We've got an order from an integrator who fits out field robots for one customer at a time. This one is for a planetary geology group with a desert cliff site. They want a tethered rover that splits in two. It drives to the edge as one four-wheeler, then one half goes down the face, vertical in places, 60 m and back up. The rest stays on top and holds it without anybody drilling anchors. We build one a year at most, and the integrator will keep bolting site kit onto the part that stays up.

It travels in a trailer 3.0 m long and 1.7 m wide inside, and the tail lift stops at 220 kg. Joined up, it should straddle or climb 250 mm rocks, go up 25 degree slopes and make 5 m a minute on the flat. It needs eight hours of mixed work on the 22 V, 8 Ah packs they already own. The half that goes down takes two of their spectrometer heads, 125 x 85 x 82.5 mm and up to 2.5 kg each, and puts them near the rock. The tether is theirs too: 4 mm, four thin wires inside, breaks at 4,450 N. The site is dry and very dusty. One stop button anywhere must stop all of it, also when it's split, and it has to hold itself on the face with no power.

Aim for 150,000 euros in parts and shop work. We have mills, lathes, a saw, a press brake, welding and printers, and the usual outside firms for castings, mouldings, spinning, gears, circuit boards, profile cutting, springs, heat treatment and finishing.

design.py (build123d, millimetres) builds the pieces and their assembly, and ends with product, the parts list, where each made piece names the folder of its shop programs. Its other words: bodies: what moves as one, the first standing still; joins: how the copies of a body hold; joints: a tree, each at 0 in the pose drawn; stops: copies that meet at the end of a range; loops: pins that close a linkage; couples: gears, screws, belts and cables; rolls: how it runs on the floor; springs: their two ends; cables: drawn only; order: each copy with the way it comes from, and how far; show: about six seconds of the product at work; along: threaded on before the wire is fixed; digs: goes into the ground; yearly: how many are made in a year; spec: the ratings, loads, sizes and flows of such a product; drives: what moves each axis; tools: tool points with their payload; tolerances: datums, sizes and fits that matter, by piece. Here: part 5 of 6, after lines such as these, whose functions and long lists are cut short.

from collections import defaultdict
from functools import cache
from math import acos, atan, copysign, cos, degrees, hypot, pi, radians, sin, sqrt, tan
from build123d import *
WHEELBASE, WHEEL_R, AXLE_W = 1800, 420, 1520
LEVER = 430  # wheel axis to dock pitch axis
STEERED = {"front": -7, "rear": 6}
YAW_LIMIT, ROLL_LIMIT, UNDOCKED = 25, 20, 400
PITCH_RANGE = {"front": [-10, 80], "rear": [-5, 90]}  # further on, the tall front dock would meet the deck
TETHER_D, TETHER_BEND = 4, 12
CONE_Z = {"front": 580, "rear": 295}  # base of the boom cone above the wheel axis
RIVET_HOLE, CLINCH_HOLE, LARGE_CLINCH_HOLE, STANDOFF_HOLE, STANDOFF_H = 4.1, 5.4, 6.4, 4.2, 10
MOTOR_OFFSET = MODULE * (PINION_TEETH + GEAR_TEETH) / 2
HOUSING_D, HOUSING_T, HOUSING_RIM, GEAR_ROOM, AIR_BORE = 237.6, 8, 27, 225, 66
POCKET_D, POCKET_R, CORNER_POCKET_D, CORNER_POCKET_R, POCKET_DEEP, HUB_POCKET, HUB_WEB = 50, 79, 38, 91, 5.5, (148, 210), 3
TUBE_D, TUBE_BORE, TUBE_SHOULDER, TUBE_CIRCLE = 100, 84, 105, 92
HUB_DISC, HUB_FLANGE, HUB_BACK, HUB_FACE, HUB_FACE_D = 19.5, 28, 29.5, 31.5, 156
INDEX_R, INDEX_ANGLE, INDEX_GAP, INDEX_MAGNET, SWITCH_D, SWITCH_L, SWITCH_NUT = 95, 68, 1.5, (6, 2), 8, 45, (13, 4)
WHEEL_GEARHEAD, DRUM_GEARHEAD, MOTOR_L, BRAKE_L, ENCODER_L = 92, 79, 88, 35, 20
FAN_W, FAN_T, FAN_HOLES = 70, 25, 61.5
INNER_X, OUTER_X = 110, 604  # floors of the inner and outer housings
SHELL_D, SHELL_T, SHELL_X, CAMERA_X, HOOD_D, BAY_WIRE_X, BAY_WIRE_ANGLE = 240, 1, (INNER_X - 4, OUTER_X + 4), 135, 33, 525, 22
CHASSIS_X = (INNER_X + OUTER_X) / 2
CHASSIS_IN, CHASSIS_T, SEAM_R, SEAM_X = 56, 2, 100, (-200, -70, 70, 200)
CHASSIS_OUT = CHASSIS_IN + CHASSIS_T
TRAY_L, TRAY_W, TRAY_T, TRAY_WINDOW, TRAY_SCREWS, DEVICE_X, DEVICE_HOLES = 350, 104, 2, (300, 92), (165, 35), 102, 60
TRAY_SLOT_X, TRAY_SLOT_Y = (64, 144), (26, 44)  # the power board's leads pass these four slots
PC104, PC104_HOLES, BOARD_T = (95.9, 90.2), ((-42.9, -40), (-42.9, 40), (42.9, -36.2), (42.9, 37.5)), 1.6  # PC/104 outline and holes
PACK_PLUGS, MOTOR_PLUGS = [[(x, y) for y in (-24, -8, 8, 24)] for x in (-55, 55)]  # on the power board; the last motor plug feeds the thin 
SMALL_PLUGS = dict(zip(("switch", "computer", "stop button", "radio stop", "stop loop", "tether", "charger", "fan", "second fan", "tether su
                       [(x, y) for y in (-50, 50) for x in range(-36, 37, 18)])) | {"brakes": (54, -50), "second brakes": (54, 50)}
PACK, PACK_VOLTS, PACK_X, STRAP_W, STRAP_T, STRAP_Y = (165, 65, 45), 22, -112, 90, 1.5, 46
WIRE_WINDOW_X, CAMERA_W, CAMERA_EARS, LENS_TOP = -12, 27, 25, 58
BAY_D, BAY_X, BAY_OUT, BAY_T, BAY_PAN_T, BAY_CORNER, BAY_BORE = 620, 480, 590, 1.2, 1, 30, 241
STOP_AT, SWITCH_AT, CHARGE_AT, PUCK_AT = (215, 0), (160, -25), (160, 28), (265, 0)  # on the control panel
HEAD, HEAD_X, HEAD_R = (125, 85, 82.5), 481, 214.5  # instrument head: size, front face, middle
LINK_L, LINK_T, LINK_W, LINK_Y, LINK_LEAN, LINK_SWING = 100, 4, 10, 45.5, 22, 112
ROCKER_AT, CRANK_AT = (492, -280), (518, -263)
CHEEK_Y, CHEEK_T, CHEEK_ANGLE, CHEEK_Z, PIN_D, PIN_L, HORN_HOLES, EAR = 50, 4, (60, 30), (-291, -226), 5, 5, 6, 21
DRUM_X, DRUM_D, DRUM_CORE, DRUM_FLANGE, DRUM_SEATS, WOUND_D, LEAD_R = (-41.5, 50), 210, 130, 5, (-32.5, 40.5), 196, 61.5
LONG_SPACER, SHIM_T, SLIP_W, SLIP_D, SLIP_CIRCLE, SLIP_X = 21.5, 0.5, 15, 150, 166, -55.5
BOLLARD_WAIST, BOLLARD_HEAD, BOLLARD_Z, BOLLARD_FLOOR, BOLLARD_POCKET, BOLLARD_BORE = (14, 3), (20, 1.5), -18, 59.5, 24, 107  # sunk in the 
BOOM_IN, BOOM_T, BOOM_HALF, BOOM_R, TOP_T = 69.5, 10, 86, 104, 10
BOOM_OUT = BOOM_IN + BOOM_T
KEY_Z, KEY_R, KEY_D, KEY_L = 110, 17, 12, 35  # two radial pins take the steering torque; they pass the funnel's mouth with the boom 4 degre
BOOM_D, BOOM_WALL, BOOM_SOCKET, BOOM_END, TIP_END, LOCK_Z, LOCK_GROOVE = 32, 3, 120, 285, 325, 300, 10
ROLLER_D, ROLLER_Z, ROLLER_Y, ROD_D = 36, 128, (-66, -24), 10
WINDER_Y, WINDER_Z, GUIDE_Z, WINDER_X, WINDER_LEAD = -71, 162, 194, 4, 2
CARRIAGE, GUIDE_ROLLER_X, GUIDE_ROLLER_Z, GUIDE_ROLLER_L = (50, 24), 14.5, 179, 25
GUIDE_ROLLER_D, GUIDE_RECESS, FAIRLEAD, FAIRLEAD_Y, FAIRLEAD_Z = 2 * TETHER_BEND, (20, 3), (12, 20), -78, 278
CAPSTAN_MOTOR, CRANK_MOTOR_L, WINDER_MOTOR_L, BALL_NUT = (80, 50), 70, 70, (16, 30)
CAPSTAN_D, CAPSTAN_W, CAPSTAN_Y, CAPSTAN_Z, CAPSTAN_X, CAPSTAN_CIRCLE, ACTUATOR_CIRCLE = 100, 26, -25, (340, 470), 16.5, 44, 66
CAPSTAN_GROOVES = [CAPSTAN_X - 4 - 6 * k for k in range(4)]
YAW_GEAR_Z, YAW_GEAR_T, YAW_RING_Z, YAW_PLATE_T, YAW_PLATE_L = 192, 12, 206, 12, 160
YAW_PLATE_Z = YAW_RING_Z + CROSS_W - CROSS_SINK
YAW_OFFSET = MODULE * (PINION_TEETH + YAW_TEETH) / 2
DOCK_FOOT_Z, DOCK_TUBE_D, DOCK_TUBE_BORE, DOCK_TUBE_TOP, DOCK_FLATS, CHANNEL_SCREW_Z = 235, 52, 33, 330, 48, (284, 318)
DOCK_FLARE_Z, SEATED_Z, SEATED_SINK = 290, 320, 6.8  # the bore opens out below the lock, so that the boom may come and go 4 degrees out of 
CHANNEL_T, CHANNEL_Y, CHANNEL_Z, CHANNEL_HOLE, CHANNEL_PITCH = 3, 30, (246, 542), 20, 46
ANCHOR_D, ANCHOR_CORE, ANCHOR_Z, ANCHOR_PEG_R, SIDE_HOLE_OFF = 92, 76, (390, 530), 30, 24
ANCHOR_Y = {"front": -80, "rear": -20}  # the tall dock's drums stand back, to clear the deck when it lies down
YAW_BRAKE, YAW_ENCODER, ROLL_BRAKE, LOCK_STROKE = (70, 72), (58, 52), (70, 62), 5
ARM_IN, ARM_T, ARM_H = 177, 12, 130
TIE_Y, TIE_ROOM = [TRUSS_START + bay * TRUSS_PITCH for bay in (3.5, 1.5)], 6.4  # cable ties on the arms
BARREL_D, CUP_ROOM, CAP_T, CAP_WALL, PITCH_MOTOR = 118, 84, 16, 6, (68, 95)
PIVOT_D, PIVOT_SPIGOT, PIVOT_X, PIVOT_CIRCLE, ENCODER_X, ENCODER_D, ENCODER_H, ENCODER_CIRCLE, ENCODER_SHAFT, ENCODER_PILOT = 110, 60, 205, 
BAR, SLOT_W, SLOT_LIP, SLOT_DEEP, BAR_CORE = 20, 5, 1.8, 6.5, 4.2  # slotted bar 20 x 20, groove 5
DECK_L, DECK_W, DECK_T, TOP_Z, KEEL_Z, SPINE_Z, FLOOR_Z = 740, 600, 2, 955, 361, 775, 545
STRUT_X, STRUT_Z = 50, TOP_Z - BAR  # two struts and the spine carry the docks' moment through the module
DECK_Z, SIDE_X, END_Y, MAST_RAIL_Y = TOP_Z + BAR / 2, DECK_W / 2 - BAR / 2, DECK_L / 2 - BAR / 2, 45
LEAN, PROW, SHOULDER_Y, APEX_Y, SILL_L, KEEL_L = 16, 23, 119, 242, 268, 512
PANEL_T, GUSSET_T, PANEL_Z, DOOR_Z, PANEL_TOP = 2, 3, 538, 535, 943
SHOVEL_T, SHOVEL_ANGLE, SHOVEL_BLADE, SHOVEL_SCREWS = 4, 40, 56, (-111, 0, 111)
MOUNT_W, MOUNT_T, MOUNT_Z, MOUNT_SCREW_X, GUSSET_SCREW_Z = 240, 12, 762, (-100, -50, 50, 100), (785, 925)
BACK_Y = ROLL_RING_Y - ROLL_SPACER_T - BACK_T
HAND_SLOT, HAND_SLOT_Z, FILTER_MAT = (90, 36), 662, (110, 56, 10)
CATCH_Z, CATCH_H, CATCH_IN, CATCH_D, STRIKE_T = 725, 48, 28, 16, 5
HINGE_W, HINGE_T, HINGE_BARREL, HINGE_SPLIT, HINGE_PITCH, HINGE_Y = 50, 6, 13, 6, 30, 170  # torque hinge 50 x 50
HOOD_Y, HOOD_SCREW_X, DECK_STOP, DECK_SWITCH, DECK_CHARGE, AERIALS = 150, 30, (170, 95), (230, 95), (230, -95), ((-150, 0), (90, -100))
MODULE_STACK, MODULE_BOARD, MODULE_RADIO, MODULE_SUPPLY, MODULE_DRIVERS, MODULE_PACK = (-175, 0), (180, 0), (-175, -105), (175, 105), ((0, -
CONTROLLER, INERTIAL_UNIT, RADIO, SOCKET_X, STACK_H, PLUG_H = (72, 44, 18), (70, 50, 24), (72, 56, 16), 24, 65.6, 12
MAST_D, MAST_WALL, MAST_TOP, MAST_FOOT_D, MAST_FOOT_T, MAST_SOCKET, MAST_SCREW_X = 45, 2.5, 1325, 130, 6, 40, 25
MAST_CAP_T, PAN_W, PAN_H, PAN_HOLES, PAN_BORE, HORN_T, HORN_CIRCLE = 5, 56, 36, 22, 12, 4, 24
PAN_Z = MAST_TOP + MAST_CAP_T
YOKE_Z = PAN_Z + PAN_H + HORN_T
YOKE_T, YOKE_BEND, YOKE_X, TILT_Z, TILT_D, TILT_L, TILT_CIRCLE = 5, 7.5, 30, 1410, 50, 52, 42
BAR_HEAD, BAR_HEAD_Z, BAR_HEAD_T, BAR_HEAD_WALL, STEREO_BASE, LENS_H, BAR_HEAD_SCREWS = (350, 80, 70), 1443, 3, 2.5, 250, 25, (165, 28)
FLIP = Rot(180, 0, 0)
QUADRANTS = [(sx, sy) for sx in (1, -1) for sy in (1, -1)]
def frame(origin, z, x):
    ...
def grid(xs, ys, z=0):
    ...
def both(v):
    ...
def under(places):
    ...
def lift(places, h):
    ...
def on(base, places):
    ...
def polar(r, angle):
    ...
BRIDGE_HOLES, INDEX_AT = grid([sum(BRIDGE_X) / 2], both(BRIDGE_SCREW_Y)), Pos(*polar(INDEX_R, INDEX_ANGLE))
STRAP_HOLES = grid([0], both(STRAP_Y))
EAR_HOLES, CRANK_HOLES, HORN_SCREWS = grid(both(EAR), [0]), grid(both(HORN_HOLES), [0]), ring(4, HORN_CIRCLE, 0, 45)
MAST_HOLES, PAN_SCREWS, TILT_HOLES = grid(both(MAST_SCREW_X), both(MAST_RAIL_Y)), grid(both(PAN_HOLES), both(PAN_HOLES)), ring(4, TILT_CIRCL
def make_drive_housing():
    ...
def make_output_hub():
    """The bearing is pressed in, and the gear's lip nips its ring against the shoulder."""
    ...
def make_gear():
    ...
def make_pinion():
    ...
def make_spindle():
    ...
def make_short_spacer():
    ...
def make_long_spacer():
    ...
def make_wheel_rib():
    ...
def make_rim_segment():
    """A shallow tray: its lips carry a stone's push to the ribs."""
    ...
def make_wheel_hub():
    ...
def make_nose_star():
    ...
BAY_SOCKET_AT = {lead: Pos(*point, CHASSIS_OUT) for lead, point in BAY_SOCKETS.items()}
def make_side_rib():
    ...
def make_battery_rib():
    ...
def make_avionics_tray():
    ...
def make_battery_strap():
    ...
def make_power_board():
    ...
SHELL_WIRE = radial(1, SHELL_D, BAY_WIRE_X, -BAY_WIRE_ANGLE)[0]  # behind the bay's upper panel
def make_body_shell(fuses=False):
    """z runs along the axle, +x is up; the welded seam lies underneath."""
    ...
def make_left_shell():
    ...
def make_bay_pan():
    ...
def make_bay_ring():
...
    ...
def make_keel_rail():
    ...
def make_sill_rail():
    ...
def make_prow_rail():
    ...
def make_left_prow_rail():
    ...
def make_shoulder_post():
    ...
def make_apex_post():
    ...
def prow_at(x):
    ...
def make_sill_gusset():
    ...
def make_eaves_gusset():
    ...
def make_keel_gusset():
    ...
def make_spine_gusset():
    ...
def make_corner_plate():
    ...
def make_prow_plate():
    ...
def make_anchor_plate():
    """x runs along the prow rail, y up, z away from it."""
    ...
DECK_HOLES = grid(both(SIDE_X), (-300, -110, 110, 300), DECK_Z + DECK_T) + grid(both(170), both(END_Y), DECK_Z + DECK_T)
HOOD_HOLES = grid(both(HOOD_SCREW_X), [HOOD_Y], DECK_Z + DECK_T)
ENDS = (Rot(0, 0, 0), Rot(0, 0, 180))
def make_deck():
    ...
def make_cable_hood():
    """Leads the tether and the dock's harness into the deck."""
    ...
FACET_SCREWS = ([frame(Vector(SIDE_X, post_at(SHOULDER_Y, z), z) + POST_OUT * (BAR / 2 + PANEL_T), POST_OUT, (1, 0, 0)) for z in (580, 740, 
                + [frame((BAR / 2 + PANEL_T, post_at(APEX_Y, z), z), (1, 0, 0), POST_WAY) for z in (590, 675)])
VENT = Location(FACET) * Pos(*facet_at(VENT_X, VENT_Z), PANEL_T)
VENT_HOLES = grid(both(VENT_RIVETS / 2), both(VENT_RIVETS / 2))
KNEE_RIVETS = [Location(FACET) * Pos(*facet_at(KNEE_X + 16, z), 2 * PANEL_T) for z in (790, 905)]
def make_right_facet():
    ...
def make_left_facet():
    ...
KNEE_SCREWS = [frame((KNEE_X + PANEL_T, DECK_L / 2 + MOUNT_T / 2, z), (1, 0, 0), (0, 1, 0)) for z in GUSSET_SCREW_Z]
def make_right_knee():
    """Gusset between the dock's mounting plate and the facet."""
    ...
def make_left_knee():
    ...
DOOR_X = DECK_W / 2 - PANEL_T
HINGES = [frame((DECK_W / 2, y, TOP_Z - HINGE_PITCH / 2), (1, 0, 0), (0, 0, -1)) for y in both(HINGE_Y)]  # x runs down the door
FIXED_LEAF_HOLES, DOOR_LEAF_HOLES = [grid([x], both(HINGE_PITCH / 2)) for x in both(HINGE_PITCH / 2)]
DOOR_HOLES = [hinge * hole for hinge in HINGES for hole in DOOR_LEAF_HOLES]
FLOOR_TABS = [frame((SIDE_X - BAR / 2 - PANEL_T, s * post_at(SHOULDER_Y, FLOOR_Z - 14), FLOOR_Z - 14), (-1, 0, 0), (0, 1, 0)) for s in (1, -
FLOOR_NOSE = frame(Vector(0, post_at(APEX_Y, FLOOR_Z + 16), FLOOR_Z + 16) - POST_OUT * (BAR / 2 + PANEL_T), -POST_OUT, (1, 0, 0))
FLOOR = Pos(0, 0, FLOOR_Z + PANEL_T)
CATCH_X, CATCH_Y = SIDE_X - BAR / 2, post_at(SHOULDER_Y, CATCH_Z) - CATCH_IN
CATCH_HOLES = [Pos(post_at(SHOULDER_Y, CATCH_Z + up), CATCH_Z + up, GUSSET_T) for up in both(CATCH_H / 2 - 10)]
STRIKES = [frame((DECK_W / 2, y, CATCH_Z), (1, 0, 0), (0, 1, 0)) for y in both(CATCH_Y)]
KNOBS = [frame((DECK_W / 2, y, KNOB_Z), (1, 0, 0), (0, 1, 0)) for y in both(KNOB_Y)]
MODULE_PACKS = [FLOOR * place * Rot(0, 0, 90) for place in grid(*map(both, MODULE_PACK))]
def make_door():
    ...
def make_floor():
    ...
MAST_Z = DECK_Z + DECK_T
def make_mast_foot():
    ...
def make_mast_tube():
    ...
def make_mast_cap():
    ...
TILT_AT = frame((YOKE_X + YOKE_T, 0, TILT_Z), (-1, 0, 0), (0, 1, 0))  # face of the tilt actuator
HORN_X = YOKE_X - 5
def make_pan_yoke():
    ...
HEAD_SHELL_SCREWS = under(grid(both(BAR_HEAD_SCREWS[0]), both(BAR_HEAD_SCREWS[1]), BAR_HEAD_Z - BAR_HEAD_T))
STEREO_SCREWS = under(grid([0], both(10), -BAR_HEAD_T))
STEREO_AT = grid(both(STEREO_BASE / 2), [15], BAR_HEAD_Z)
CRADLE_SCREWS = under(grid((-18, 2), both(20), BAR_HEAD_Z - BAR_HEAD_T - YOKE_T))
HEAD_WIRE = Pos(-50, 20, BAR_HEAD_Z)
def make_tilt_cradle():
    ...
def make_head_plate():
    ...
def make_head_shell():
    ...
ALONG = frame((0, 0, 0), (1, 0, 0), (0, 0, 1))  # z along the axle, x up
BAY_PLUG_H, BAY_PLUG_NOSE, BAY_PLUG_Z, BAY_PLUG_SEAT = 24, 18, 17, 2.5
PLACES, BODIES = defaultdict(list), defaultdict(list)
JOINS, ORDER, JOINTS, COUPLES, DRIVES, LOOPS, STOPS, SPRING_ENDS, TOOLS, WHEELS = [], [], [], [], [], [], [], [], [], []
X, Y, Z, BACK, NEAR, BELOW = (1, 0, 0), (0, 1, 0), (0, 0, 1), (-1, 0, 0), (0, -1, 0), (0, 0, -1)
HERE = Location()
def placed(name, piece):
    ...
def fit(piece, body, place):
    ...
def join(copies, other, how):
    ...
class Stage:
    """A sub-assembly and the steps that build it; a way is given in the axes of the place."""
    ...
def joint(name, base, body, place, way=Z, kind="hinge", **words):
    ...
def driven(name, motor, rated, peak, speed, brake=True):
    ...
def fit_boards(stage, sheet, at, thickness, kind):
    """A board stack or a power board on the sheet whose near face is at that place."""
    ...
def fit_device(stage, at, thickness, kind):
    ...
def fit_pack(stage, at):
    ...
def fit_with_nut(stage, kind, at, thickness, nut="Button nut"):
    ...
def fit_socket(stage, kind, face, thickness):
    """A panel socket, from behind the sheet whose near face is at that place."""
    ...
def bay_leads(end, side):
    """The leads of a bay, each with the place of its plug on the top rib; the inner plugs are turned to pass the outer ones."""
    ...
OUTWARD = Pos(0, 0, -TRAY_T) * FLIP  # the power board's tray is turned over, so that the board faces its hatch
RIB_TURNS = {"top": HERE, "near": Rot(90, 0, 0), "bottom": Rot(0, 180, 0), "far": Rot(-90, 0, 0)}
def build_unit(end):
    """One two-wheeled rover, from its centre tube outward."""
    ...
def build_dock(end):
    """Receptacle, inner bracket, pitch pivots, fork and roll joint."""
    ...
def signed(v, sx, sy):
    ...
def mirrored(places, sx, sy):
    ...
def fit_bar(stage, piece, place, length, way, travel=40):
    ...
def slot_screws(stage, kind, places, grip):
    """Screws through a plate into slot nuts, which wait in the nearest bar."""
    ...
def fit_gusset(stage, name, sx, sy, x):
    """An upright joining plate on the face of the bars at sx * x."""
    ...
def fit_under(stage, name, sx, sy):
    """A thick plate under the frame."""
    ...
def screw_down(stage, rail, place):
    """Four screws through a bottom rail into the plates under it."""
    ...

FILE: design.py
def fit_prow(stage, sx, sy):
    """A prow rail with its anchor plate, which is bolted right through it."""
    rail, out = "Prow rail" if sx == sy else "Left prow rail", signed(Vector(Z).cross(PROW_WAY), sx, sy)
    place = mirrored([frame((*prow_at(SIDE_X / 2), KEEL_Z), PROW_WAY, PROW_WAY.cross(Vector(Z)))], sx, sy)[0]
    bar, shovel = fit_bar(stage, rail, place, PROW_L, Z), frame(place.position + out * BAR / 2, out, Vector(Z).cross(out))
    bar.put("Anchor plate", shovel, Z, 20)
    bar.several("Cap screw M5x25", on(place, lift(PROW_BOLTS, -SLOT_DEEP)), Z, 28)
    bar.several("Lock nut M5", on(shovel, grid(SHOVEL_SCREWS, [0], SHOVEL_T)), Z, 12)
    fit_under(stage, "Corner plate", sx, sy)
    screw_down(stage, rail, place)


def fit_catch(stage, sx, sy):
    place = frame((sx * (CATCH_X - GUSSET_T if sx == sy else CATCH_X), 0, 0), (sy, 0, 0), (0, sy, 0))
    stage.put("Catch plate", place, BELOW if sx == sy else Z, 10)
    slot_screws(stage, "Button screw M5x8", [frame((sx * (CATCH_X - GUSSET_T), sy * p.position.X, p.position.Y), (-sx, 0, 0), Y) for p in CATCH_HOLES], GUSSET_T)
    stage.put("Door magnet", frame((sx * CATCH_X, sy * CATCH_Y, CATCH_Z), (sx, 0, 0), Y), Z, 10)


def build_mast(rover):
    foot = rover.put("Mast foot", HERE, Z, 10)
    slot_screws(rover, "Cap screw M5x14", lift(MAST_HOLES, MAST_Z + MAST_FOOT_T), MAST_FOOT_T + DECK_T)
    stem = rover.put("Mast tube", HERE, Z, 50)
    mast, head, tilt = Stage("mast top", "module"), Stage("camera head", "head"), TILT_AT * Pos(0, 0, YOKE_X + YOKE_T - HORN_X)
    join([foot, mast.put("Mast cap", HERE)], stem, "glue")
    pan = [fit("Pan motor case", "module", Pos(0, 0, PAN_Z)), fit("Pan motor horn", "yoke", Pos(0, 0, PAN_Z + PAN_H))]
    mast.step(pan, list(Z), 10)
    mast.screws("Cap screw M4x12", HERE, under(lift(PAN_SCREWS, MAST_TOP)))
    mast.body = "yoke"
    yoke = mast.put("Pan yoke", HERE, Z, 10)
    join([mast.put("Yoke bush", Pos(0, 0, YOKE_Z + YOKE_T), Z, 10)], yoke, "press")
    mast.screws("Button screw M3x10", HERE, HORN_SCREWS, YOKE_Z + YOKE_T)
    nod = mast.unit({"Tilt motor case": "yoke", "Tilt motor horn": "head"}, TILT_AT, BELOW, 15)
    mast.screws("Button screw M3x10", TILT_AT, TILT_HOLES, YOKE_T)
    mast.body = "head"
    mast.put("Tilt cradle", HERE, Z, 50)
    mast.screws("Button screw M3x10", tilt, HORN_SCREWS, YOKE_T)
    head.bush(head.put("Head plate", HERE), "Head bush", [HEAD_WIRE])
    head.several("Stereo camera", STEREO_AT, Z, 10)
    head.screws("Button screw M3x8", HERE, [p * h for p in STEREO_AT for h in STEREO_SCREWS])
    shell = Stage("head shell", "head")
    lid = shell.put("Head shell", HERE)
    join(shell.several("Insert", lift(HEAD_SHELL_SCREWS, -BAR_HEAD_T), Z, 6), lid, "press")
    head.add(shell, HERE, Z, 50)
    head.screws("Button screw M3x8", HERE, HEAD_SHELL_SCREWS)
    mast.add(head, HERE, Z, 15)
    mast.screws("Button screw M3x8", HERE, CRADLE_SCREWS)
    rover.add(mast, HERE, Z, 40)
    joint("pan", "module", "yoke", Pos(0, 0, YOKE_Z), range=[-170, 170])
    joint("tilt", "yoke", "head", TILT_AT, BELOW, range=[-30, 45])
    driven("pan", pan, 4, 8, 60, False)
    driven("tilt", nod, 4, 8, 60, False)


def build_module():
    rover, middle = Stage("rover", "module"), lambda foot, top: (post_at(foot, (KEEL_Z + top) / 2), (KEEL_Z + top) / 2)
    keel = frame((0, 0, KEEL_Z), Y, X)
    fit_bar(rover, "Keel rail", keel, KEEL_L, Z)
    for s in (1, -1):
        fit_under(rover, "Prow plate", s, s)
    screw_down(rover, "Keel rail", keel)
    for sx, sy in QUADRANTS:
        fit_prow(rover, sx, sy)
    for s in (1, -1):
        sill = frame((s * SIDE_X, 0, KEEL_Z), Y, X)
        fit_bar(rover, "Sill rail", sill, SILL_L, Z)
        screw_down(rover, "Sill rail", sill)
    for sx, sy in QUADRANTS:
        fit_bar(rover, "Shoulder post", mirrored([frame((SIDE_X, *middle(SHOULDER_Y, TOP_Z)), POST_WAY, POST_OUT)], sx, sy)[0], SHOULDER_L, Z)
        fit_gusset(rover, "Sill gusset", sx, sy, DECK_W / 2)
        fit_catch(rover, sx, sy)
    for s, end in zip((1, -1), ENDS):
        fit_bar(rover, "Apex post", end * frame((0, *middle(APEX_Y, SPINE_Z)), POST_WAY, POST_OUT), APEX_L, Z)
        fit_gusset(rover, "Keel gusset", s, s, BAR / 2)

    floor = Stage("floor", "module")
    sheet = sill = floor.put("Floor", HERE)
    floor.clinch(sheet, [pack * p for pack in MODULE_PACKS for p in under(lift(STRAP_HOLES, -PANEL_T))])
    fit_boards(floor, sheet, FLOOR * Pos(*MODULE_STACK), PANEL_T, "Board stack")
    fit_boards(floor, sheet, FLOOR * Pos(*MODULE_BOARD), PANEL_T, "Power board")
    for point in MODULE_DRIVERS:
        fit_device(floor, FLOOR * Pos(*point), PANEL_T, "Dock controller")
    fit_device(floor, FLOOR * Pos(*MODULE_RADIO), PANEL_T, "Radio")
    fit_device(floor, FLOOR * Pos(*MODULE_SUPPLY), PANEL_T, "Tether supply")
    for pack in MODULE_PACKS:
        fit_pack(floor, pack)
    rover.add(floor, HERE, Z, 450)
    slot_screws(rover, "Button screw M5x8", [end * p for end in ENDS for p in FLOOR_TABS + [FLOOR_NOSE]], PANEL_T)

    fit_bar(rover, "Spine rail", frame((0, 0, SPINE_Z), Y, X), DECK_L, Z, 200)
    top = Stage("top frame", "module")
    for s, end in zip((1, -1), ENDS):
        fit_gusset(rover, "Spine gusset", s, s, BAR / 2)
        fit_bar(top, "Top rail", end * frame((SIDE_X, 0, TOP_Z), Y, X), DECK_L, (s, 0, 0))
        if s > 0:
            for y in TOP_RAIL_HOLES:
                fit_bar(top, "Cross rail", frame((0, y, TOP_Z), X, Y), CROSS_L, BACK)
        top.screws("Cap screw M5x25", end, [frame((DECK_W / 2 - SLOT_DEEP, y, TOP_Z), X, Y) for y in TOP_RAIL_HOLES])
    rover.add(top, HERE, Z, 30)
    for sx, sy in QUADRANTS:
        fit_gusset(rover, "Eaves gusset", sx, sy, DECK_W / 2)
        hand, end = "Right" if sx == sy else "Left", ENDS[sy < 0]
        panel, vent = Stage(f"facet {len(PLACES['Filter fan']) + 1}", "module"), mirrored([VENT], sx, sy)[0]
        panel.clinch(panel.put(hand + " facet", end), on(vent, under(lift(VENT_HOLES, -PANEL_T))))
        panel.put(hand + " knee", end, POST_OUT, 10)
        panel.screws("Rivet 4x4", HERE, mirrored(KNEE_RIVETS, sx, sy))
        panel.put("Filter fan", vent, Z, 35)
        panel.screws("Button screw M4x8", vent, VENT_HOLES, 2)
        rover.add(panel, end, POST_OUT, 120)
        slot_screws(rover, "Button screw M5x8", mirrored(FACET_SCREWS, sx, sy), PANEL_T)

    deck = Stage("deck", "module")
    sheet = deck.put("Deck", HERE)
    deck.clinch(sheet, [end * p for end in ENDS for p in under(lift(HOOD_HOLES, -DECK_T))])
    deck.bush(sheet, "Deck bush", grid([0], both(HOOD_Y), MAST_Z))
    for end in ENDS:
        deck.put("Cable hood", end, Z, 10)
        deck.screws("Button screw M4x8", end, HOOD_HOLES, 3)
    fit_with_nut(deck, "Stop button", Pos(*DECK_STOP, MAST_Z), DECK_T)
    fit_with_nut(deck, "Main switch", Pos(*DECK_SWITCH, MAST_Z), DECK_T)
    fit_socket(deck, "Charge socket", Pos(*DECK_CHARGE, MAST_Z), DECK_T)
    deck.several("Aerial", [Pos(*p, MAST_Z) for p in AERIALS], Z, 15)
    deck.several("Nut M6", [Pos(*p, DECK_Z) * FLIP for p in AERIALS], Z, 12)
    rover.add(deck, HERE, Z, 55)
    slot_screws(rover, "Button screw M5x8", DECK_HOLES, DECK_T)
    build_mast(rover)
    for name, end in zip(("right door", "left door"), ENDS):
        door = Stage(name, name)
        sheet = door.put("Door", end)
        door.clinch(sheet, on(end, under(lift(DOOR_HOLES, -PANEL_T))), "Large clinch nut")
        leaves = [door.unit({"Hinge fixed leaf": "module", "Hinge door leaf": name}, end * hinge, Z, 10) for hinge in HINGES]
        door.screws("Countersunk screw M5x12", end, DOOR_HOLES, HINGE_T)
        door.several("Strike", on(end, lift(STRIKES, -PANEL_T - STRIKE_T)), BELOW, 10)
        door.screws("Button screw M4x6", end, STRIKES)
        door.several("Door knob", on(end, KNOBS), Z, 10)
        door.screws("Button screw M4x8", end, under(lift(KNOBS, -PANEL_T)))
        join([door.put("Filter mat", end * frame((DOOR_X, 0, HAND_SLOT_Z), BACK, Y), Z, 10)], sheet, "glue")
        rover.add(door, end, X, 20)
        slot_screws(rover, "Countersunk screw M5x12", [end * hinge * hole for hinge in HINGES for hole in lift(FIXED_LEAF_HOLES, HINGE_T)], HINGE_T)
        joint(name, "module", name, end * HINGES[0] * Pos(0, 0, HINGE_BARREL / 2), NEAR, range=[0, 180], holds_by=leaves[0])  # 5 N m of friction against 1.65 of weight
        STOPS.append({"joint": name, "at": 0, "between": [sheet, sill]})
    return rover


def build_rover():
    rover = build_module()
    for end, sy in (("front", -1), ("rear", 1)):
        dock, mount, turning = build_dock(end)
        rover.add(dock, mount, BELOW, 30)
        slot_screws(rover, "Cap screw M5x18", on(mount, MOUNT_HOLES), MOUNT_T)
        if end == "front":
            rover.several("Spine rail", [frame((x, 0, STRUT_Z), Y, X) for x in both(STRUT_X)], Z, DECK_L + 10)
        rover.screws("Cap screw M5x25", mount, SPINE_HOLES + STRUT_HOLES)
        rover.screws("Button screw M4x10", HERE, mirrored(KNEE_SCREWS, 1, sy) + mirrored(KNEE_SCREWS, -1, sy))
        unit, tip = build_unit(end)
        rover.add(unit, turning, BELOW, 330)
        lock = rover.unit({"Lock solenoid": f"{end} receptacle", "Lock bolt": f"{end} lock bolt"}, turning * LOCK_AT, Z, 20)
        joint(f"{end} lock", f"{end} receptacle", f"{end} lock bolt", turning * LOCK_AT, kind="slide", range=[0, LOCK_STROKE])
        driven(f"{end} lock", lock, 20, 40, 50, False)
        joint(f"{end} undock", f"{end} receptacle", f"{end} boom", turning, BELOW, "slide", range=[0, UNDOCKED], comes_out=True, holds_by=[lock[1], tip],
              after={f"{end} pitch": PITCH_RANGE[end][1], f"{end} lock": LOCK_STROKE})
    ORDER.extend(rover.steps)
    tree = ["module"]
    for body in tree:
        tree += [j["moves"] for j in JOINTS if j["on"] == body]
    JOINTS.sort(key=lambda j: tree.index(j["moves"]))
    return {body: BODIES[body] for body in tree}


DOCK_AT = {"front": Pos(0, -WHEELBASE / 2, ROLL_Z), "rear": Pos(0, WHEELBASE / 2, ROLL_Z) * Rot(0, 0, 180)}
UNIT_AT = {end: at * Pos(0, 0, -LEVER) * Rot(0, 0, STEERED[end]) for end, at in DOCK_AT.items()}
LINKAGE = build_rover()


# ================================================================ cables
CABLES, PLUG_TOP = [], STANDOFF_H - TRAY_T + BOARD_T + PLUG_H


def cable(d, *way, finish="black rubber"):
    """Its way is a run of points; a name among them changes the body that holds it, a place changes the axes."""
    held = []
    for item in way:
        if isinstance(item, str):
            body = item
        elif isinstance(item, Location):
            place = item
        else:
            held.append((body, (place * Pos(*item)).position))
    legs = [(b[1] - a[1]).normalized() for a, b in zip(held, held[1:])]
    ways = [(a + b).normalized() for a, b in zip(legs[:1] + legs, legs + legs[-1:])]
    CABLES.append({"d": d, "finish": finish, "through": [[body, [round(v, 1) for v in p], [round(v, 3) for v in w]] for (body, p), w in zip(held, ways)]})


def into(place, point, height, run=20):
    """The last two points of a cable that is plugged in from above."""
    return (place, (*point, height + run), (*point, height))


def out_of(*socket):
    place, far, near = into(*socket)
    return (place, near, far)

def wire_unit(end):
    at, body, boom, reel = UNIT_AT[end], f"{end} body", f"{end} boom", f"{end} drum"
    right, left, red = at, at * Rot(0, 0, 180), {"finish": "red rubber"}
    tray = lambda half, face, x=0: half * Pos(CHASSIS_X + x, 0, 0) * RIB_TURNS[face] * Pos(0, 0, CHASSIS_OUT) * FLIP
    stack = lambda x, y: into(tray(right, "near"), (x, y), STACK_H, 12)
    from_stack = lambda x, y: out_of(tray(right, "near"), (x, y), STACK_H, 12)
    device = lambda half, face, k, s, y=0, size=CONTROLLER: (tray(half, face, k * DEVICE_X), (s * SOCKET_X, y), size[2] - 2, 22)
    to_left = lambda y, z: (right, (185, y, z), (100, y, z), left, (100, -y, z), (185, -y, z))  # through the centre tube
    to_right = lambda y, z: (left, (185, -y, z), (100, -y, z), right, (100, y, z), (185, y, z))
    socket = lambda half, lead: out_of(half * Pos(CHASSIS_X, 0) * BAY_SOCKET_AT[lead] * FLIP, (0, 0), CHASSIS_T + 6.5, 12)
    converter = lambda s, y: device(left, "far", 0, s, y)
    pack_end, motor_rest = CHASSIS_X + PACK_X + PACK[0] / 2, MOTOR_L + BRAKE_L + ENCODER_L
    top_pack, low_pack = [(pack_end, 24, 86), (345, 24, 76), (350, 23, 48)], [(2 * CHASSIS_X - pack_end, 24, -86), (369, 24, -76), (364, 23, -48)]
    camera = [(CAMERA_X, 0, CHASSIS_OUT - 45), (CAMERA_X + 3, 0, 2), (CAMERA_X + 22, 4, -5)]
    fan = [(OUTER_X - HOUSING_T - FAN_T, -20, -31), (540, -14, -32)]

    def board(plug, lane):
        """From inside the chassis, through a slot of the tray so far along it, and over to a plug of the power board."""
        (x, y), small = SMALL_PLUGS.get(plug, plug), plug in SMALL_PLUGS
        slot, turn = copysign(TRAY_SLOT_Y[1] - 4 if small else TRAY_SLOT_Y[0] + 6, y), copysign(12, lane - x)
        high, steps = PLUG_TOP + (11 + abs(lane) / 20 if small else 17), round((lane - x) / turn)
        arch = [(lane + (x - lane) * k / steps, slot + (y - slot) * k / steps / 2, high) for k in sorted({1, 2, steps - 2, steps - 1})] if small else [((x + lane) / 2, (y + slot) / 2, high)]
        return (tray(left, "near") * OUTWARD, (lane, slot, -20), (lane, slot, 0), (lane, slot, PLUG_TOP), *arch, (x, y, PLUG_TOP + 4), (x, y, PLUG_TOP))

    cable(5, body, left, *top_pack, (328, 16, 31), (286, 2, 32), *board(PACK_PLUGS[3], -88), **red)
    cable(5, body, left, *low_pack, (340, 16, -31), (286, 2, -32), *board(PACK_PLUGS[0], -88), **red)
    cable(5, body, right, *top_pack, (325, 22, 24), (250, 22, 6), *to_left(22, 4), (225, -4, 20), (252, -14, 31), *board(PACK_PLUGS[2], -96), **red)
    cable(5, body, right, *low_pack, (335, 22, -24), (250, 22, -8), *to_left(22, -6), (225, -4, -20), (252, -14, -31), *board(PACK_PLUGS[1], -96), **red)
    for half in (right, left):
        cable(6, body, half, (OUTER_X - HOUSING_T - WHEEL_GEARHEAD - motor_rest, 0, MOTOR_OFFSET), (343, 4, 76), (344, 14, 48), (375, 22, 32), (455, 12, 14), *into(*device(half, "near", 1, 1)))
        gearhead, bend = (WHEEL_GEARHEAD, 367) if half is left else (DRUM_GEARHEAD, 358)  # the boom's motor is longer than the drum's
        cable(6, body, half, (INNER_X + HOUSING_T + gearhead + motor_rest, 0, -MOTOR_OFFSET), (bend, 4, -76), (357, 14, -48), (326, 22, -32), (258, 12, -14), *into(*device(half, "near", -1, -1)))
        cable(3, body, *out_of(*device(half, "near", -1, 1, -11)), half, (302, 14, 18), (412, 14, 18), *into(*device(half, "near", 1, -1, -11)))
    cable(5, body, *out_of(*device(left, "near", 1, -1)), left, (440, -6, 16), *board(MOTOR_PLUGS[3], 88), **red)
    cable(5, body, *out_of(*device(left, "near", -1, 1)), left, (300, 4, 4), (420, 2, 24), (446, -14, 31), *board(MOTOR_PLUGS[2], 96), **red)
    cable(6, body, *out_of(*device(right, "near", -1, 1)), right, (255, 2, -2), *to_left(-20, -4), (300, 14, -4), (418, 8, -24), (446, -12, -31), *board(MOTOR_PLUGS[1], 96), **red)
    cable(5, body, *out_of(*device(right, "near", -1, 1, 9)), right, (298, 14, -12), (416, 14, -12), *into(*device(right, "near", 1, -1, 9)), **red)
    cable(3, body, *out_of(*device(right, "near", 1, 1, 11)), right, (455, 14, -18), (400, 28, -20), *stack(20, 20))
    cable(3, body, *out_of(*device(right, "near", -1, -1, 11)), right, (218, -8, -14), *to_left(-11, -18), (216, 4, -14), *into(*device(left, "near", -1, -1, 11)))
    cable(4, body, *from_stack(-14, -18), right, (320, 30, 18), (250, 8, 14), *to_left(-20, 7), (222, 8, -22), (244, -14, -39), *board("computer", -106))
    # the brake rail, to the brake supply and the enable input of each controller
    cable(3, body, *out_of(*device(left, "near", 1, 1, 11)), left, (478, -8, -26), *board("brakes", 116), **red)
    cable(3, body, *out_of(*device(right, "near", -1, -1, -11)), right, (218, -10, 4), *to_left(-19, -12), (212, 6, 22), (234, -14, 40), *board("second brakes", -116), **red)
    for half in (right, left):
        cable(3, body, *out_of(*device(half, "near", -1, 1, -6)), half, (302, 18, 12), (412, 18, 12), *into(*device(half, "near", 1, -1, -6)), **red)
    cable(3, body, right, *camera, (240, 14, 0), (322, 30, 4), *stack(-14, -4))
    cable(3, body, left, *camera[:2], (CAMERA_X - 20, -6, -12), right, (100, 10, -16), (185, 10, -16), (322, 30, -10), *stack(-14, 10))
    cable(3, body, right, *fan, (440, 24, -30), (395, 30, -14), *stack(20, 8))
    cable(3, body, left, *fan, (500, 2, -4), (470, -4, 34), *board("second fan", 104))
    cable(3, body, *out_of(*device(right, "far", -1, 1, 0, INERTIAL_UNIT)[:3], 8), right, (296, 16, 6), (335, 30, 16), *stack(-2, -18))
    cable(3, body, *out_of(*device(right, "far", 1, -1, 0, RADIO)), right, (420, 12, 4), (395, 29, 6), *stack(20, -6))
    cable(3, body, *out_of(*device(right, "far", 1, -1, 9, RADIO)), right, (418, 14, 22), (300, 22, 28), *to_left(21, 14), (214, -8, -16), (234, -16, -38), *board("radio stop", -116))
    index = (INNER_X + SWITCH_L - HUB_BACK + HUB_WEB + INDEX_GAP, -INDEX_AT.position.Y, -INDEX_AT.position.X)
    cable(3, body, left, index, (index[0] + 12, index[1] + 2, index[2] + 3), (156, -70, -16), (162, -46, -10), (196, -12, -6), *into(*device(left, "near", -1, -1, -11)))
    # from the sockets under the hatch
    for plug, way, lane, finish in (("stop button", [(410, -12, -20), (424, -20, -38)], 72, {}), ("switch", [(360, -10, -10), (298, -16, -38)], -72, {}), ("charger", [(414, -14, 32)], 72, red)):
        cable(3, body, *socket(left, "controls"), left, (401, -26, 24), *way, *board(plug, lane), **finish)
    cable(3, body, *socket(left, "aerial"), left, (425, -8, 30), (290, 12, 30), *to_right(-24, 16), (300, 12, 24), (440, 14, 16), *into(*device(right, "far", 1, 1, 0, RADIO)))
    # slip rings, wind-up encoder and tether
    cable(4, body, at, (SLIP_X + 4, -4, TUBE_D / 2), (SLIP_X + 6, -4, 28), (-20, 0, 8), (100, 0, -2), (185, 4, -10), (330, 30, -20), *stack(-4, 20))
    cable(4, body, at, (SLIP_X + 4, 4, TUBE_D / 2), (SLIP_X + 2, 4, 24), left, (90, -6, 0), (185, -8, -4), (305, 4, -14), *into(*converter(-1, -9)))  # from the drum's ring
    cable(3, body, *out_of(*converter(-1, 9)), left, (322, 2, 22), (290, -12, 39), *board("tether", -80), **red)
    cable(3, body, *out_of(*converter(1, 9)), left, (394, 2, -14), (428, -12, -39), *board("stop loop", 80))
    cable(3, body, *out_of(*converter(-1, 0)), left, (312, 6, -20), *to_right(4, -14), (280, 20, -16), (330, 32, -14), *stack(-4, 10))  # the tether's data
    cable(3, reel, at, (DRUM_X[1], 0, LEAD_R), (DRUM_X[0], 0, LEAD_R))
    throat, wires = (BOLLARD_POCKET / 2 + 2, 0, 2.3), (BOLLARD_AT.inverse() * WIRE_HOLE).position  # at the throat of the eye, braid and wires part
    cable(2.4, reel, at * ALONG * BOLLARD_AT, throat, *[(*polar(BOLLARD_WAIST[0] / 2 + 1.4, angle), BOLLARD_WAIST[1] / 2) for angle in range(60, 301, 30)], throat, finish="#b89b4a plastic")
    cable(2, reel, at * ALONG * BOLLARD_AT, throat, (9.6, 3.6, 2), (wires.X, 9, wires.Z), tuple(wires), (wires.X, wires.Y + 5, wires.Z))
    cable(TETHER_D, reel, at * ALONG * BOLLARD_AT, throat, at * ALONG, *[tuple(point) for point in run_out(TETHER_D / 2)[1:]])
    for side, half in (("right", right), ("left", left)):
        wire_bay(end, side, half)
    if end == "front":
        cable(5, body, *out_of(*device(left, "far", 1, -1)), left, (440, 0, -18), *board(MOTOR_PLUGS[0], 88), **red)
        cable(4, body, *out_of(*device(left, "far", 1, -1, 9)), left, (415, 2, 10), (299, 2, 10), *into(*device(left, "far", -1, 1, 9)), **red)
        cable(4, body, at, (SLIP_X - 4, -4, TUBE_D / 2), (SLIP_X - 6, -4, 28), left, (90, 6, 8), (185, 6, 0), (255, 0, -6), *into(*device(left, "far", -1, 1, -6)), **red)
        # CAN and the brake rail go on in one lead of four cores: from the left wheel's controller to both instrument controllers, and over the boom's ring to winder and capstan
        cable(4, body, *out_of(*device(left, "near", 1, 1, -11)), left, (483, 0, 11), *into(*device(left, "far", 1, 1, 11)))
        cable(4, body, *out_of(*device(left, "far", 1, -1, -11)), left, (415, 0, -14), (299, 0, -14), *into(*device(left, "far", -1, 1, -11)))
        cable(4, body, at, (SLIP_X - 4, 4, TUBE_D / 2), (SLIP_X - 6, 4, 30), left, (90, -2, 12), (185, 0, 10), (214, 4, 11), *into(*device(left, "far", -1, -1, 11)))
        cable(4, body, *socket(left, "crank"), left, (412, 22, 28), (460, 4, 16), *into(*device(left, "far", 1, 1)))
        cable(4, body, *socket(right, "crank"), right, (388, 34, 24), (280, 14, -30), *to_left(0, -25), (212, 2, -14), *into(*device(left, "far", -1, -1)))
        cable(4, body, *socket(right, "instrument"), right, (424, 32, 26), (385, 30, 20), *stack(8, -18))
        cable(4, body, *socket(left, "instrument"), left, (425, 16, 28), (400, 8, -28), (280, 10, -30), *to_right(12, -25), (300, 26, -10), (338, 32, -4), *stack(8, 4))
        start = (-BOOM_IN + 8.5, 50, 56)
        cable(4, boom, at, start, (-61, 66, 90), (-61, 50, 150), (-75, 30, 168), (-110, 10, 165), (-165, -30, 160), (-172, -58, 161), (-BOOM_OUT - WINDER_MOTOR_L, WINDER_Y, WINDER_Z))
        cable(5, boom, at, start, (-60, 72, 90), (-56, 68, 200), (10, 64, 300), (42, 45, 338), (45, CAPSTAN_Y + CAPSTAN_MOTOR[0] / 2, CAPSTAN_Z[0]))
        start = (start[0], 56, 50)
        cable(4, boom, at, start, (-62, 73, 84), (-62, 56, 152), (-75, 34, 174), (-110, 14, 171), (-168, -28, 168), (-177, -56, 169), (-BOOM_OUT - WINDER_MOTOR_L, WINDER_Y, WINDER_Z + 8))
        cable(4, boom, at, start, (-58, 78, 84), (-50, 74, 200), (16, 68, 298), (50, 47, 338), (53, CAPSTAN_Y + CAPSTAN_MOTOR[0] / 2, CAPSTAN_Z[0]))


def wire_bay(end, side, half):
    """From what a bay holds, through the shell's bush, to the plugs under the hatch."""
    body, plugs = f"{end} body", bay_leads(end, side)
    bush = lambda angle: (half * ALONG * SHELL_WIRE, *[(*polar(6.5, angle), z) for z in (14, 2, -7)], half)
    plug = lambda lead: into(half * Pos(CHASSIS_X, 0) * plugs[lead] * frame((0, 0, BAY_PLUG_Z), X, Y), (0, 0), BAY_PLUG_NOSE, 12)
    panel = lambda point, depth: (BAY_X - BAY_T + depth, -point[1], point[0])
    round_shell = lambda x, start, stop: [(x, *polar(SHELL_D / 2 + 13, start + (stop - start) * k / 6)) for k in range(7)]
    if side == "left":  # one lead of twelve cores serves switch, stop button and charge socket
        switch = panel(SWITCH_AT, 34)
        cable(5, body, half, switch, (530, 25, 164), (556, 34, 178), (564, 50, 166), (536, 54, 150), *bush(135), (505, 32, 104), (488, 14, 111), (472, -16, 109), (460, -46, 94), (446, -57, 80), *plug("controls"))
        cable(3, body, half, switch, (526, 22, 168), (546, 12, 192), (542, 2, 212), panel(STOP_AT, 47))
        cable(3, body, half, switch, (526, 20, 156), (530, -4, 156), (510, -26, 159), panel(CHARGE_AT, 7.7), finish="red rubber")
        cable(3, body, half, panel(PUCK_AT, 10), (512, 4, 264), (562, 24, 236), (574, 50, 180), (550, 58, 146), *bush(315), (512, 30, 108), (496, 10, 113), (486, -18, 107), (482, -36, 88), *plug("aerial"))
    if end == "front":
        motor = (CRANK_AT[0], CHEEK_Y + CHEEK_T + CRANK_MOTOR_L, CRANK_AT[1] + 6)
        cable(4, body, half, motor, (520, 138, -250), (524, 140, -214), (526, 112, -140), *round_shell(526, -45, 45), (524, 76, 124), *bush(225), (505, 44, 92), (470, 56, 82), (446, 57, 78), *plug("crank"))
        # the head's lead lies beside the idler like a fourth link, so that its free length is the same wherever the head stands
        heel = (HEAD_X + HEAD[2] + 15, -LINK_Y - 0.5, -166)
        root = (heel[0] - LINK_L * sin(radians(LINK_LEAN)), heel[1], heel[2] - LINK_L * cos(radians(LINK_LEAN)))
        cable(4, f"{side} instrument head", half, (HEAD_X + HEAD[2], -16, -160), (576, -20, -157), (585, -34, -148), (585, heel[1], -154), heel, body, root, (534, -46, -284), (532, -54, -298), (540, -90, -288), (546, -124, -240),
              (540, -112, -140), *round_shell(538, 225, 100), (536, 24, 143), *bush(45), (518, 40, 92), (492, 38, 78), *plug("instrument"))


def wire_dock(end, half):
    at, fork, bracket, receptacle = DOCK_AT[end], f"{end} fork", f"{end} bracket", f"{end} receptacle"
    still, turning, top = at * Pos(0, 0, CONE_Z[end] - LEVER), UNIT_AT[end] * Pos(0, 0, CONE_Z[end]), YAW_PLATE_Z + YAW_PLATE_T
    aside = lambda x: [(x + (50 if x > 0 else -50), y, 972) for y in (HOOD_Y + 120, DECK_L / 2 - 30)]  # clear of the anchor, which lies down on the middle
    hood = lambda x: ("module", half, (0.7 * x, HOOD_Y - 7, 925), (0.7 * x, HOOD_Y - 5, 960), (x, HOOD_Y + 12, 977), (x, HOOD_Y + 45, 976), *aside(x))  # from inside to the deck's edge
    controller = lambda s, y=0: (half * FLOOR * Pos(*MODULE_DRIVERS[1]), (s * SOCKET_X, y), CONTROLLER[2] - 2, 60)
    stack = lambda x: out_of(FLOOR * Pos(*MODULE_STACK), (x, 15 if end == "rear" else -15), STACK_H, 40)
    tied = lambda x: [(x, y + along, ARM_H / 2 + TIE_ROOM / 2) for y in TIE_Y for along in (12, -12)]
    arm = lambda s, x: (at, (s * 66, 500, 134), (s * 88, 484, 172), fork, (s * 140, 464, 160), (s * 170, 444, 96), *tied(s * x))  # a free loop for the roll
    loop = lambda s, y: [(s * 169, y + 62, 140), (s * 168, y + 52, 185)] if end == "front" else [(s * 169, y + 42, 130)]  # and one for the pitch
    riser = lambda s, y=20: (*loop(s, y), bracket, *([at, (s * 167, y, 200)] if end == "front" else []), still, (s * 169, y - 60 * (end == "rear"), top + 12), (s * 162, 6 - 22 * (end == "rear"), top + 34))
    over = [half, (0, 60, 860)] if end == "front" else []
    cable(6, "module", *out_of(*controller(-1)), *hood(-10), *arm(1, 185), (196, 165, 73), (250, 115, 48), (305, 72, 10), (310, PITCH_MOTOR[0] / 2, 0))
    cable(4, "module", *out_of(*controller(-1, -10)), half, (-20, 152, 790), *hood(-3), *arm(1, 179.8), (176, 90, 92), *riser(1), (YAW_OFFSET + YAW_BRAKE[0] / 2, 0, top + 38))
    cable(4, bracket, still, (YAW_OFFSET, -YAW_BRAKE[0] / 2, top + 38), (95, -80, top + 48), receptacle, turning, (42, -112, LOCK_Z - 4), (8, -98, LOCK_Z), (0, -DOCK_FLATS / 2 - 50, LOCK_Z))
    cable(3, receptacle, turning, (0, -DOCK_FLATS / 2 - 50, LOCK_Z + 8), (0, -88, LOCK_Z + 10), (0, -86, SEATED_Z + 8), (0, -DOCK_FLATS / 2 + SEATED_SINK - SWITCH_L, SEATED_Z))
    cable(4, "module", *stack(-10), *over, *hood(9), at, (-58, 500, 128), (-60, 480, 160), fork, (-62, 462, 130), (-60, 458, 70), (-52, 464, 16), (-24, BACK_Y - 20, 7))
    cable(3, "module", *out_of(*controller(-1, 10)), half, (-18, 164, 800), *hood(15), at, (-78, 500, 128), (-92, 482, 160), fork, (-102, 466, 130), (-100, 462, 76), (-YAW_OFFSET, BACK_Y - 30, ROLL_BRAKE[0] / 2))
    cable(4, fork, at, (-24, BACK_Y - 20, -7), (-56, 462, -34), (-105, 460, -46), (-150, 458, -22), (-160, 452, 30), (-166, 445, 64), (-180, 425, 73), *tied(-185.5),
          (-250, 105, 48), (-308, 62, 8), (-ENCODER_X - 17, 25, 0))
    cable(4, fork, at, (-ENCODER_X - 17, 0, 25), (-300, 10, 66), (-215, 40, 84), (-178, 70, 100), *riser(-1), (-YAW_OFFSET - YAW_ENCODER[0] / 2, 0, top + 36))
    cable(5, "module", *out_of(*controller(1)), HERE, (150, 70 if end == "rear" else -90, 660), *into(FLOOR * Pos(*MODULE_BOARD), MOTOR_PLUGS[2 if end == "rear" else 0], PLUG_TOP, 40), finish="red rubber")
    cable(3, "module", *out_of(*controller(1, -10)), HERE, (170, 100 if end == "rear" else -110, 670), *into(FLOOR * Pos(*MODULE_BOARD), SMALL_PLUGS["second brakes" if end == "rear" else "brakes"], PLUG_TOP, 40),
          finish="red rubber")
    cable(3, "module", *out_of(*controller(1, 10)), HERE, (-70, 100 if end == "rear" else -100, 680), *into(FLOOR * Pos(*MODULE_STACK), (20, 20 if end == "rear" else -20), STACK_H, 30))

    def wrap(centre, r, x, start, stop):
        """Half a turn, with a point on each tangent."""
        way = 1 if stop > start else -1
        at = lambda a, along=0: (x, centre[0] + polar(r, a)[0] + polar(along, a + way * 90)[0], centre[1] + polar(r, a)[1] + polar(along, a + way * 90)[1])
        return [at(start, -20), *[at(a) for a in range(start, stop + way, way * 30)], at(stop, 20)]

    y = ANCHOR_Y[end]
    low, high, r = (y, ANCHOR_Z[0]), (y, ANCHOR_Z[1]), ANCHOR_CORE / 2 + 2.5
    first = [(17.5 - angle / 80, *[c + v for c, v in zip(low, polar(r, angle))]) for angle in range(0, 361, 30)]
    turns = [p for x in (11, 2, -7) for p in wrap(high, r, x, 0, 180) + wrap(low, r, x - 4.5, 180, 360)]
    hole, groove = SIDE_HOLES[end][1].position, -DOCK_FLATS / 2 - CHANNEL_T - TETHER_D / 2
    tail = [(-13, y + 36, hole.Y - 14), (-21, hole.X, hole.Y), (-35, hole.X, hole.Y - 1), (-43, y + 20, 425), (-41, y + 16, 370), (-34, -34, 328), (groove - 1, -26, CLAMP_Z + 4),
            (groove, -12, CLAMP_Z), (groove, 12, CLAMP_Z), (-36, 34, 292), (-54, 46, 268)]
    anchor = [(0, 0, DOCK_TUBE_TOP + 2), (10, 0.6 * (y + r), 358), *first, *turns, *tail]
    if end == "front":
        low, high, r = (CAPSTAN_Y, CAPSTAN_Z[0]), (CAPSTAN_Y, CAPSTAN_Z[1]), CAPSTAN_D / 2 - 0.5
        grooves, gap = CAPSTAN_GROOVES, sum(ROLLER_Y) / 2
        lead = [(WINDER_X, gap - 3, 88), (WINDER_X, gap, 104), (WINDER_X, gap, ROLLER_Z), (WINDER_X, gap - 6, GUIDE_ROLLER_Z), (WINDER_X + 2, gap - 11, 215), (grooves[0], gap - 20, FAIRLEAD_Z),
                *wrap(low, r, grooves[0], 180, 150)[:2], *[p for a, b in zip(grooves, grooves[1:]) for p in wrap(high, r, a, 180, 0) + wrap(low, r, b, 0, -180)], *wrap(high, r + 0.5, grooves[3], 180, 150)[:2]]
    else:
        lead = [(WINDER_X, -97, 24), (WINDER_X, -70, 130)]
    turn_back = [(-167, -52, top + 34), (-163, -30, top + 58), (-158, 16, top + 46)] if end == "rear" else [(-164, 36, top + 24)]
    supply = out_of(FLOOR * Pos(*MODULE_SUPPLY), (-SOCKET_X, 9 if end == "rear" else -9), CONTROLLER[2] - 2, 50)
    cable(TETHER_D, "module", *supply, *over, *hood(3), *arm(-1, 180.5), (-176, 90, 92), *riser(-1, 32)[:-1], *turn_back, (-150, 46, top + 26), (-110, 58, top + 24),
          receptacle, turning, *anchor[::-1], f"{end} boom", (0, 0, TIP_END - 8), (0, 0, BOOM_END - 25), (0, -9, KEY_Z - 8), (0, -16, 72), UNIT_AT[end], *lead[::-1])


def wire_module():
    board = lambda plug, run=30: into(FLOOR * Pos(*MODULE_BOARD), SMALL_PLUGS.get(plug, plug), PLUG_TOP, run)
    radio = lambda s, y: (FLOOR * Pos(*MODULE_RADIO), (s * SOCKET_X, y), RADIO[2] - 2, 50)
    stack = lambda x, y: (FLOOR * Pos(*MODULE_STACK), (x, y), STACK_H, 40)
    supply = lambda y: out_of(FLOOR * Pos(*MODULE_SUPPLY), (SOCKET_X, y), CONTROLLER[2] - 2, 40)
    mast = lambda x, y: (HERE, (x, y, 900), (x, y, 1000), "yoke", (x, y, PAN_Z - 10), (x, y, YOKE_Z + YOKE_T + 3))  # they twist along the mast, and pass the pan actuator's hollow shaft
    for (sx, sy), plug in zip(((1, -1), (-1, -1), (-1, 1), (1, 1)), PACK_PLUGS):
        x, y = sx * MODULE_PACK[0], sy * (MODULE_PACK[1] + PACK[0] / 2)
        cable(5, "module", HERE, (x + sx * 24, y, 572), (x + sx * 26, y + sy * 20, 586), (x + sx * 24, y + sy * 8, 620), (104, plug[1] + sy * 36, 634), *board(plug), finish="red rubber")
    cable(4, "module", *out_of(*stack(20, 0)), HERE, (0, -20, 690), *board("computer", 50))
    for point, depth, plug in ((DECK_STOP, 47, "stop button"), (DECK_SWITCH, 34, "switch")):
        cable(3, "module", HERE, (*point, MAST_Z - depth), (*point, 850), *board(plug, 80))
    cable(3, "module", HERE, (*DECK_CHARGE, DECK_Z - 6.5), (*DECK_CHARGE, 850), *board("charger", 80), finish="red rubber")
    cable(3, "module", *supply(-9), *board("tether supply", 36), finish="red rubber")
    cable(3, "module", *supply(0), HERE, (222, 60, 640), *board("stop loop", 50))
    cable(3, "module", *supply(9), HERE, (0, 40, 700), *into(*stack(20, 10)))
    cable(3, "module", *out_of(*radio(1, -10)), HERE, (20, -80, 665), *board("radio stop", 50))
    cable(3, "module", *out_of(*radio(1, 8)), HERE, (-154, -60, 668), *into(*stack(20, -10)))
    for sy, plug in ((1, "second fan"), (-1, "fan")):
        near, far = [mirrored([VENT], sx, sy)[0] for sx in (1, -1)]
        cable(3, "module", near, (0, 0, -25), (0, 0, -50), *board(plug, 60))
        cable(3, "module", near, (8, 0, -25), (8, 0, -45), HERE, (0, sy * 215, 650), far, (0, 0, -45), (0, 0, -25))
    for point, y in zip(AERIALS, (8, -8)):
        cable(3, "module", HERE, (*point, MAST_Z - 9), (*point, 880), (-170, point[1] / 2 - 50, 790), *into(*radio(-1, y)))
    cable(4, "module", *out_of(FLOOR * Pos(*MODULE_BOARD), MOTOR_PLUGS[3], PLUG_TOP, 60), HERE, (12, 4, 900), (12, 4, 1000), (11, 4, PAN_Z))
    cable(4, "module", HERE, (11, -4, PAN_Z), (11, -4, 1040), (7, -2, 1018), (3, 0, 1040), *mast(3, 0)[3:], (6, 10, 1390), (16, 34, 1391), (42, 40, 1393), (80, 38, 1397), (104, 18, 1407), (YOKE_X + YOKE_T + TILT_L, 0, TILT_Z))
    cable(3, "module", *out_of(*stack(6, -6)), HERE, (-10, -10, 900), (-10, -9, 1000), (-9, -8, PAN_Z))  # CAN to the pan actuator, and on to the tilt actuator
    cable(3, "module", HERE, (-3, 12, PAN_Z), (-3, 12, 1040), (-1, 9, 1020), (1.2, 4.2, 1040), *mast(1.2, 4.2)[3:], (2, 14, 1388), (13, 38, 1388), (42, 45, 1390), (84, 42, 1392), (110, 20, 1400),
          (YOKE_X + YOKE_T + TILT_L, 0, TILT_Z - 8))
    for y, turn, side in ((-2.5, -75, -1), (2.5, -20, 1)):
        cable(3, "module", *out_of(*stack(6 + y, 6)), *mast(-2.5, y), (-10, y, 1395), (-30, y, TILT_Z - 2), "head", *[(-50 + 0.7 * y, 20, z) for z in (1427, 1437, 1446, 1454)], (turn, 17, 1469),
              (side * (STEREO_BASE - CAMERA_W) / 2, 15, BAR_HEAD_Z + LENS_H))


wire_module()
for END, HALF in (("front", ENDS[1]), ("rear", ENDS[0])):
    wire_dock(END, HALF)
    wire_unit(END)


if __name__ == "__main__":
    assembly = Compound(children=[
        *placed("Keel rail", make_keel_rail()),  # Keel rail
        *placed("Prow rail", make_prow_rail()),  # Prow rail
        *placed("Left prow rail", make_left_prow_rail()),  # Left prow rail
        *placed("Prow plate", make_prow_plate()),  # Prow plate
        *placed("Sill rail", make_sill_rail()),  # Sill rail
        *placed("Corner plate", make_corner_plate()),  # Corner plate
        *placed("Shoulder post", make_shoulder_post()),  # Shoulder post
        *placed("Sill gusset", make_sill_gusset()),  # Sill gusset
        *placed("Anchor plate", make_anchor_plate()),  # Anchor plate
        *placed("Apex post", make_apex_post()),  # Apex post
        *placed("Keel gusset", make_keel_gusset()),  # Keel gusset
        *placed("Floor", make_floor()),  # Floor
        *placed("Power board", make_power_board()),  # Power board
        *placed("Battery strap", make_battery_strap()),  # Battery strap
        *placed("Spine rail", make_spine_rail()),  # Spine rail
        *placed("Spine gusset", make_spine_gusset()),  # Spine gusset
        *placed("Top rail", make_top_rail()),  # Top rail
        *placed("Cross rail", make_cross_rail()),  # Cross rail
        *placed("Eaves gusset", make_eaves_gusset()),  # Eaves gusset
        *placed("Right facet", make_right_facet()),  # Right facet
        *placed("Right knee", make_right_knee()),  # Right knee
        *placed("Left facet", make_left_facet()),  # Left facet
        *placed("Left knee", make_left_knee()),  # Left knee
        *placed("Deck", make_deck()),  # Deck
        *placed("Cable hood", make_cable_hood()),  # Cable hood
        *placed("Mast foot", make_mast_foot()),  # Mast foot
        *placed("Mast tube", make_mast_tube()),  # Mast tube
        *placed("Mast cap", make_mast_cap()),  # Mast cap
        *placed("Pan yoke", make_pan_yoke()),  # Pan yoke
        *placed("Tilt cradle", make_tilt_cradle()),  # Tilt cradle
        *placed("Head plate", make_head_plate()),  # Head plate
        *placed("Head shell", make_head_shell()),  # Head shell
        *placed("Door", make_door()),  # Door
        *placed("Yaw plate", make_yaw_plate()),  # Yaw plate
        *placed("Stop post", make_stop_post()),  # Stop post
        *placed("Pinion", make_pinion()),  # Pinion
        *placed("Yaw gear", make_yaw_gear()),  # Yaw gear
        *placed("Dock cone", make_dock_cone()),  # Dock cone
        *placed("Cone shroud", make_cone_shroud()),  # Cone shroud
        *placed("Dock tube", make_dock_tube()),  # Dock tube
        *placed("Anchor channel", make_anchor_channel()),  # Anchor channel
        *placed("Anchor drum", make_anchor_drum()),  # Anchor drum
        *placed("Drive arm", make_drive_arm()),  # Drive arm
        *placed("Pitch hub", make_pitch_hub()),  # Pitch hub
        *placed("Tall bracket side", make_tall_bracket_side()),  # Tall bracket side
        *placed("Pitch barrel", make_pitch_barrel()),  # Pitch barrel
        *placed("Pitch cap", make_pitch_cap()),  # Pitch cap
        *placed("Encoder arm", make_encoder_arm()),  # Encoder arm
        *placed("Pivot housing", make_pivot_housing()),  # Pivot housing
        *placed("Encoder tube", make_encoder_tube()),  # Encoder tube
        *placed("Pivot shaft", make_pivot_shaft()),  # Pivot shaft
        *placed("Mounting plate", make_mounting_plate()),  # Mounting plate
        *placed("Roll stub", make_roll_stub()),  # Roll stub
        *placed("Roll spacer", make_roll_spacer()),  # Roll spacer
        *placed("Back plate", make_back_plate()),  # Back plate
        *placed("Centre tube", make_centre_tube()),  # Centre tube
        *placed("Drum", make_drum()),  # Drum
        *placed("Drum bollard", make_drum_bollard()),  # Drum bollard
        *placed("Spring plate", make_spring_plate()),  # Spring plate
        *placed("Long spacer", make_long_spacer()),  # Long spacer
        *placed("Tension spring", make_tension_spring()),  # Tension spring
        *placed("Drive housing", make_drive_housing()),  # Drive housing
        *placed("Output hub", make_output_hub()),  # Output hub
        *placed("Gear", make_gear()),  # Gear
        *placed("Tall bearing cheek", make_tall_bearing_cheek()),  # Tall bearing cheek
        *placed("Drive flange", make_drive_flange()),  # Drive flange
        *placed("Tall drive cheek", make_tall_drive_cheek()),  # Tall drive cheek
        *placed("Short spacer", make_short_spacer()),  # Short spacer
        *placed("Winder rod", make_winder_rod()),  # Winder rod
        *placed("Tether roller", make_tether_roller()),  # Tether roller
        *placed("Winder carriage", make_winder_carriage()),  # Winder carriage
        *placed("Guide roller", make_guide_roller()),  # Guide roller
        *placed("Capstan wheel", make_capstan_wheel()),  # Capstan wheel
        *placed("Idler axle", make_idler_axle()),  # Idler axle
        *placed("Idler wheel", make_idler_wheel()),  # Idler wheel
        *placed("Idler spacer", make_idler_spacer()),  # Idler spacer
        *placed("Capstan strut", make_capstan_strut()),  # Capstan strut
        *placed("Boom top", make_boom_top()),  # Boom top
        *placed("Boom cone", make_boom_cone()),  # Boom cone
        *placed("Boom tube", make_boom_tube()),  # Boom tube
        *placed("Boom tip", make_boom_tip()),  # Boom tip
        *placed("Lower cover", make_lower_cover()),  # Lower cover
        *placed("Upper cover", make_upper_cover()),  # Upper cover
        *placed("Battery rib", make_battery_rib()),  # Battery rib
        *placed("Side rib", make_side_rib()),  # Side rib
        *placed("Spindle", make_spindle()),  # Spindle
        *placed("Avionics tray", make_avionics_tray()),  # Avionics tray
        *placed("Body shell", make_body_shell()),  # Body shell
        *placed("Left shell", make_left_shell()),  # Left shell
        *placed("Bay pan", make_bay_pan()),  # Bay pan
        *placed("Bay ring", make_bay_ring()),  # Bay ring
        *placed("Bay web", make_bay_web()),  # Bay web
        *placed("Bay face", make_bay_face()),  # Bay face
        *placed("Access panel", make_access_panel()),  # Access panel
        *placed("Motor cheek", make_motor_cheek()),  # Motor cheek
        *placed("Idler cheek", make_idler_cheek()),  # Idler cheek
        *placed("Crank", make_crank()),  # Crank
        *placed("Rocker", make_rocker()),  # Rocker
        *placed("Instrument plate", make_instrument_plate()),  # Instrument plate
        *placed("Wheel hub", make_wheel_hub()),  # Wheel hub
        *placed("Wheel rib", make_wheel_rib()),  # Wheel rib

        *placed("Rim segment", make_rim_segment()),  # Rim segment
        *placed("Nose star", make_nose_star()),  # Nose star
        *placed("Control panel", make_control_panel()),  # Control panel
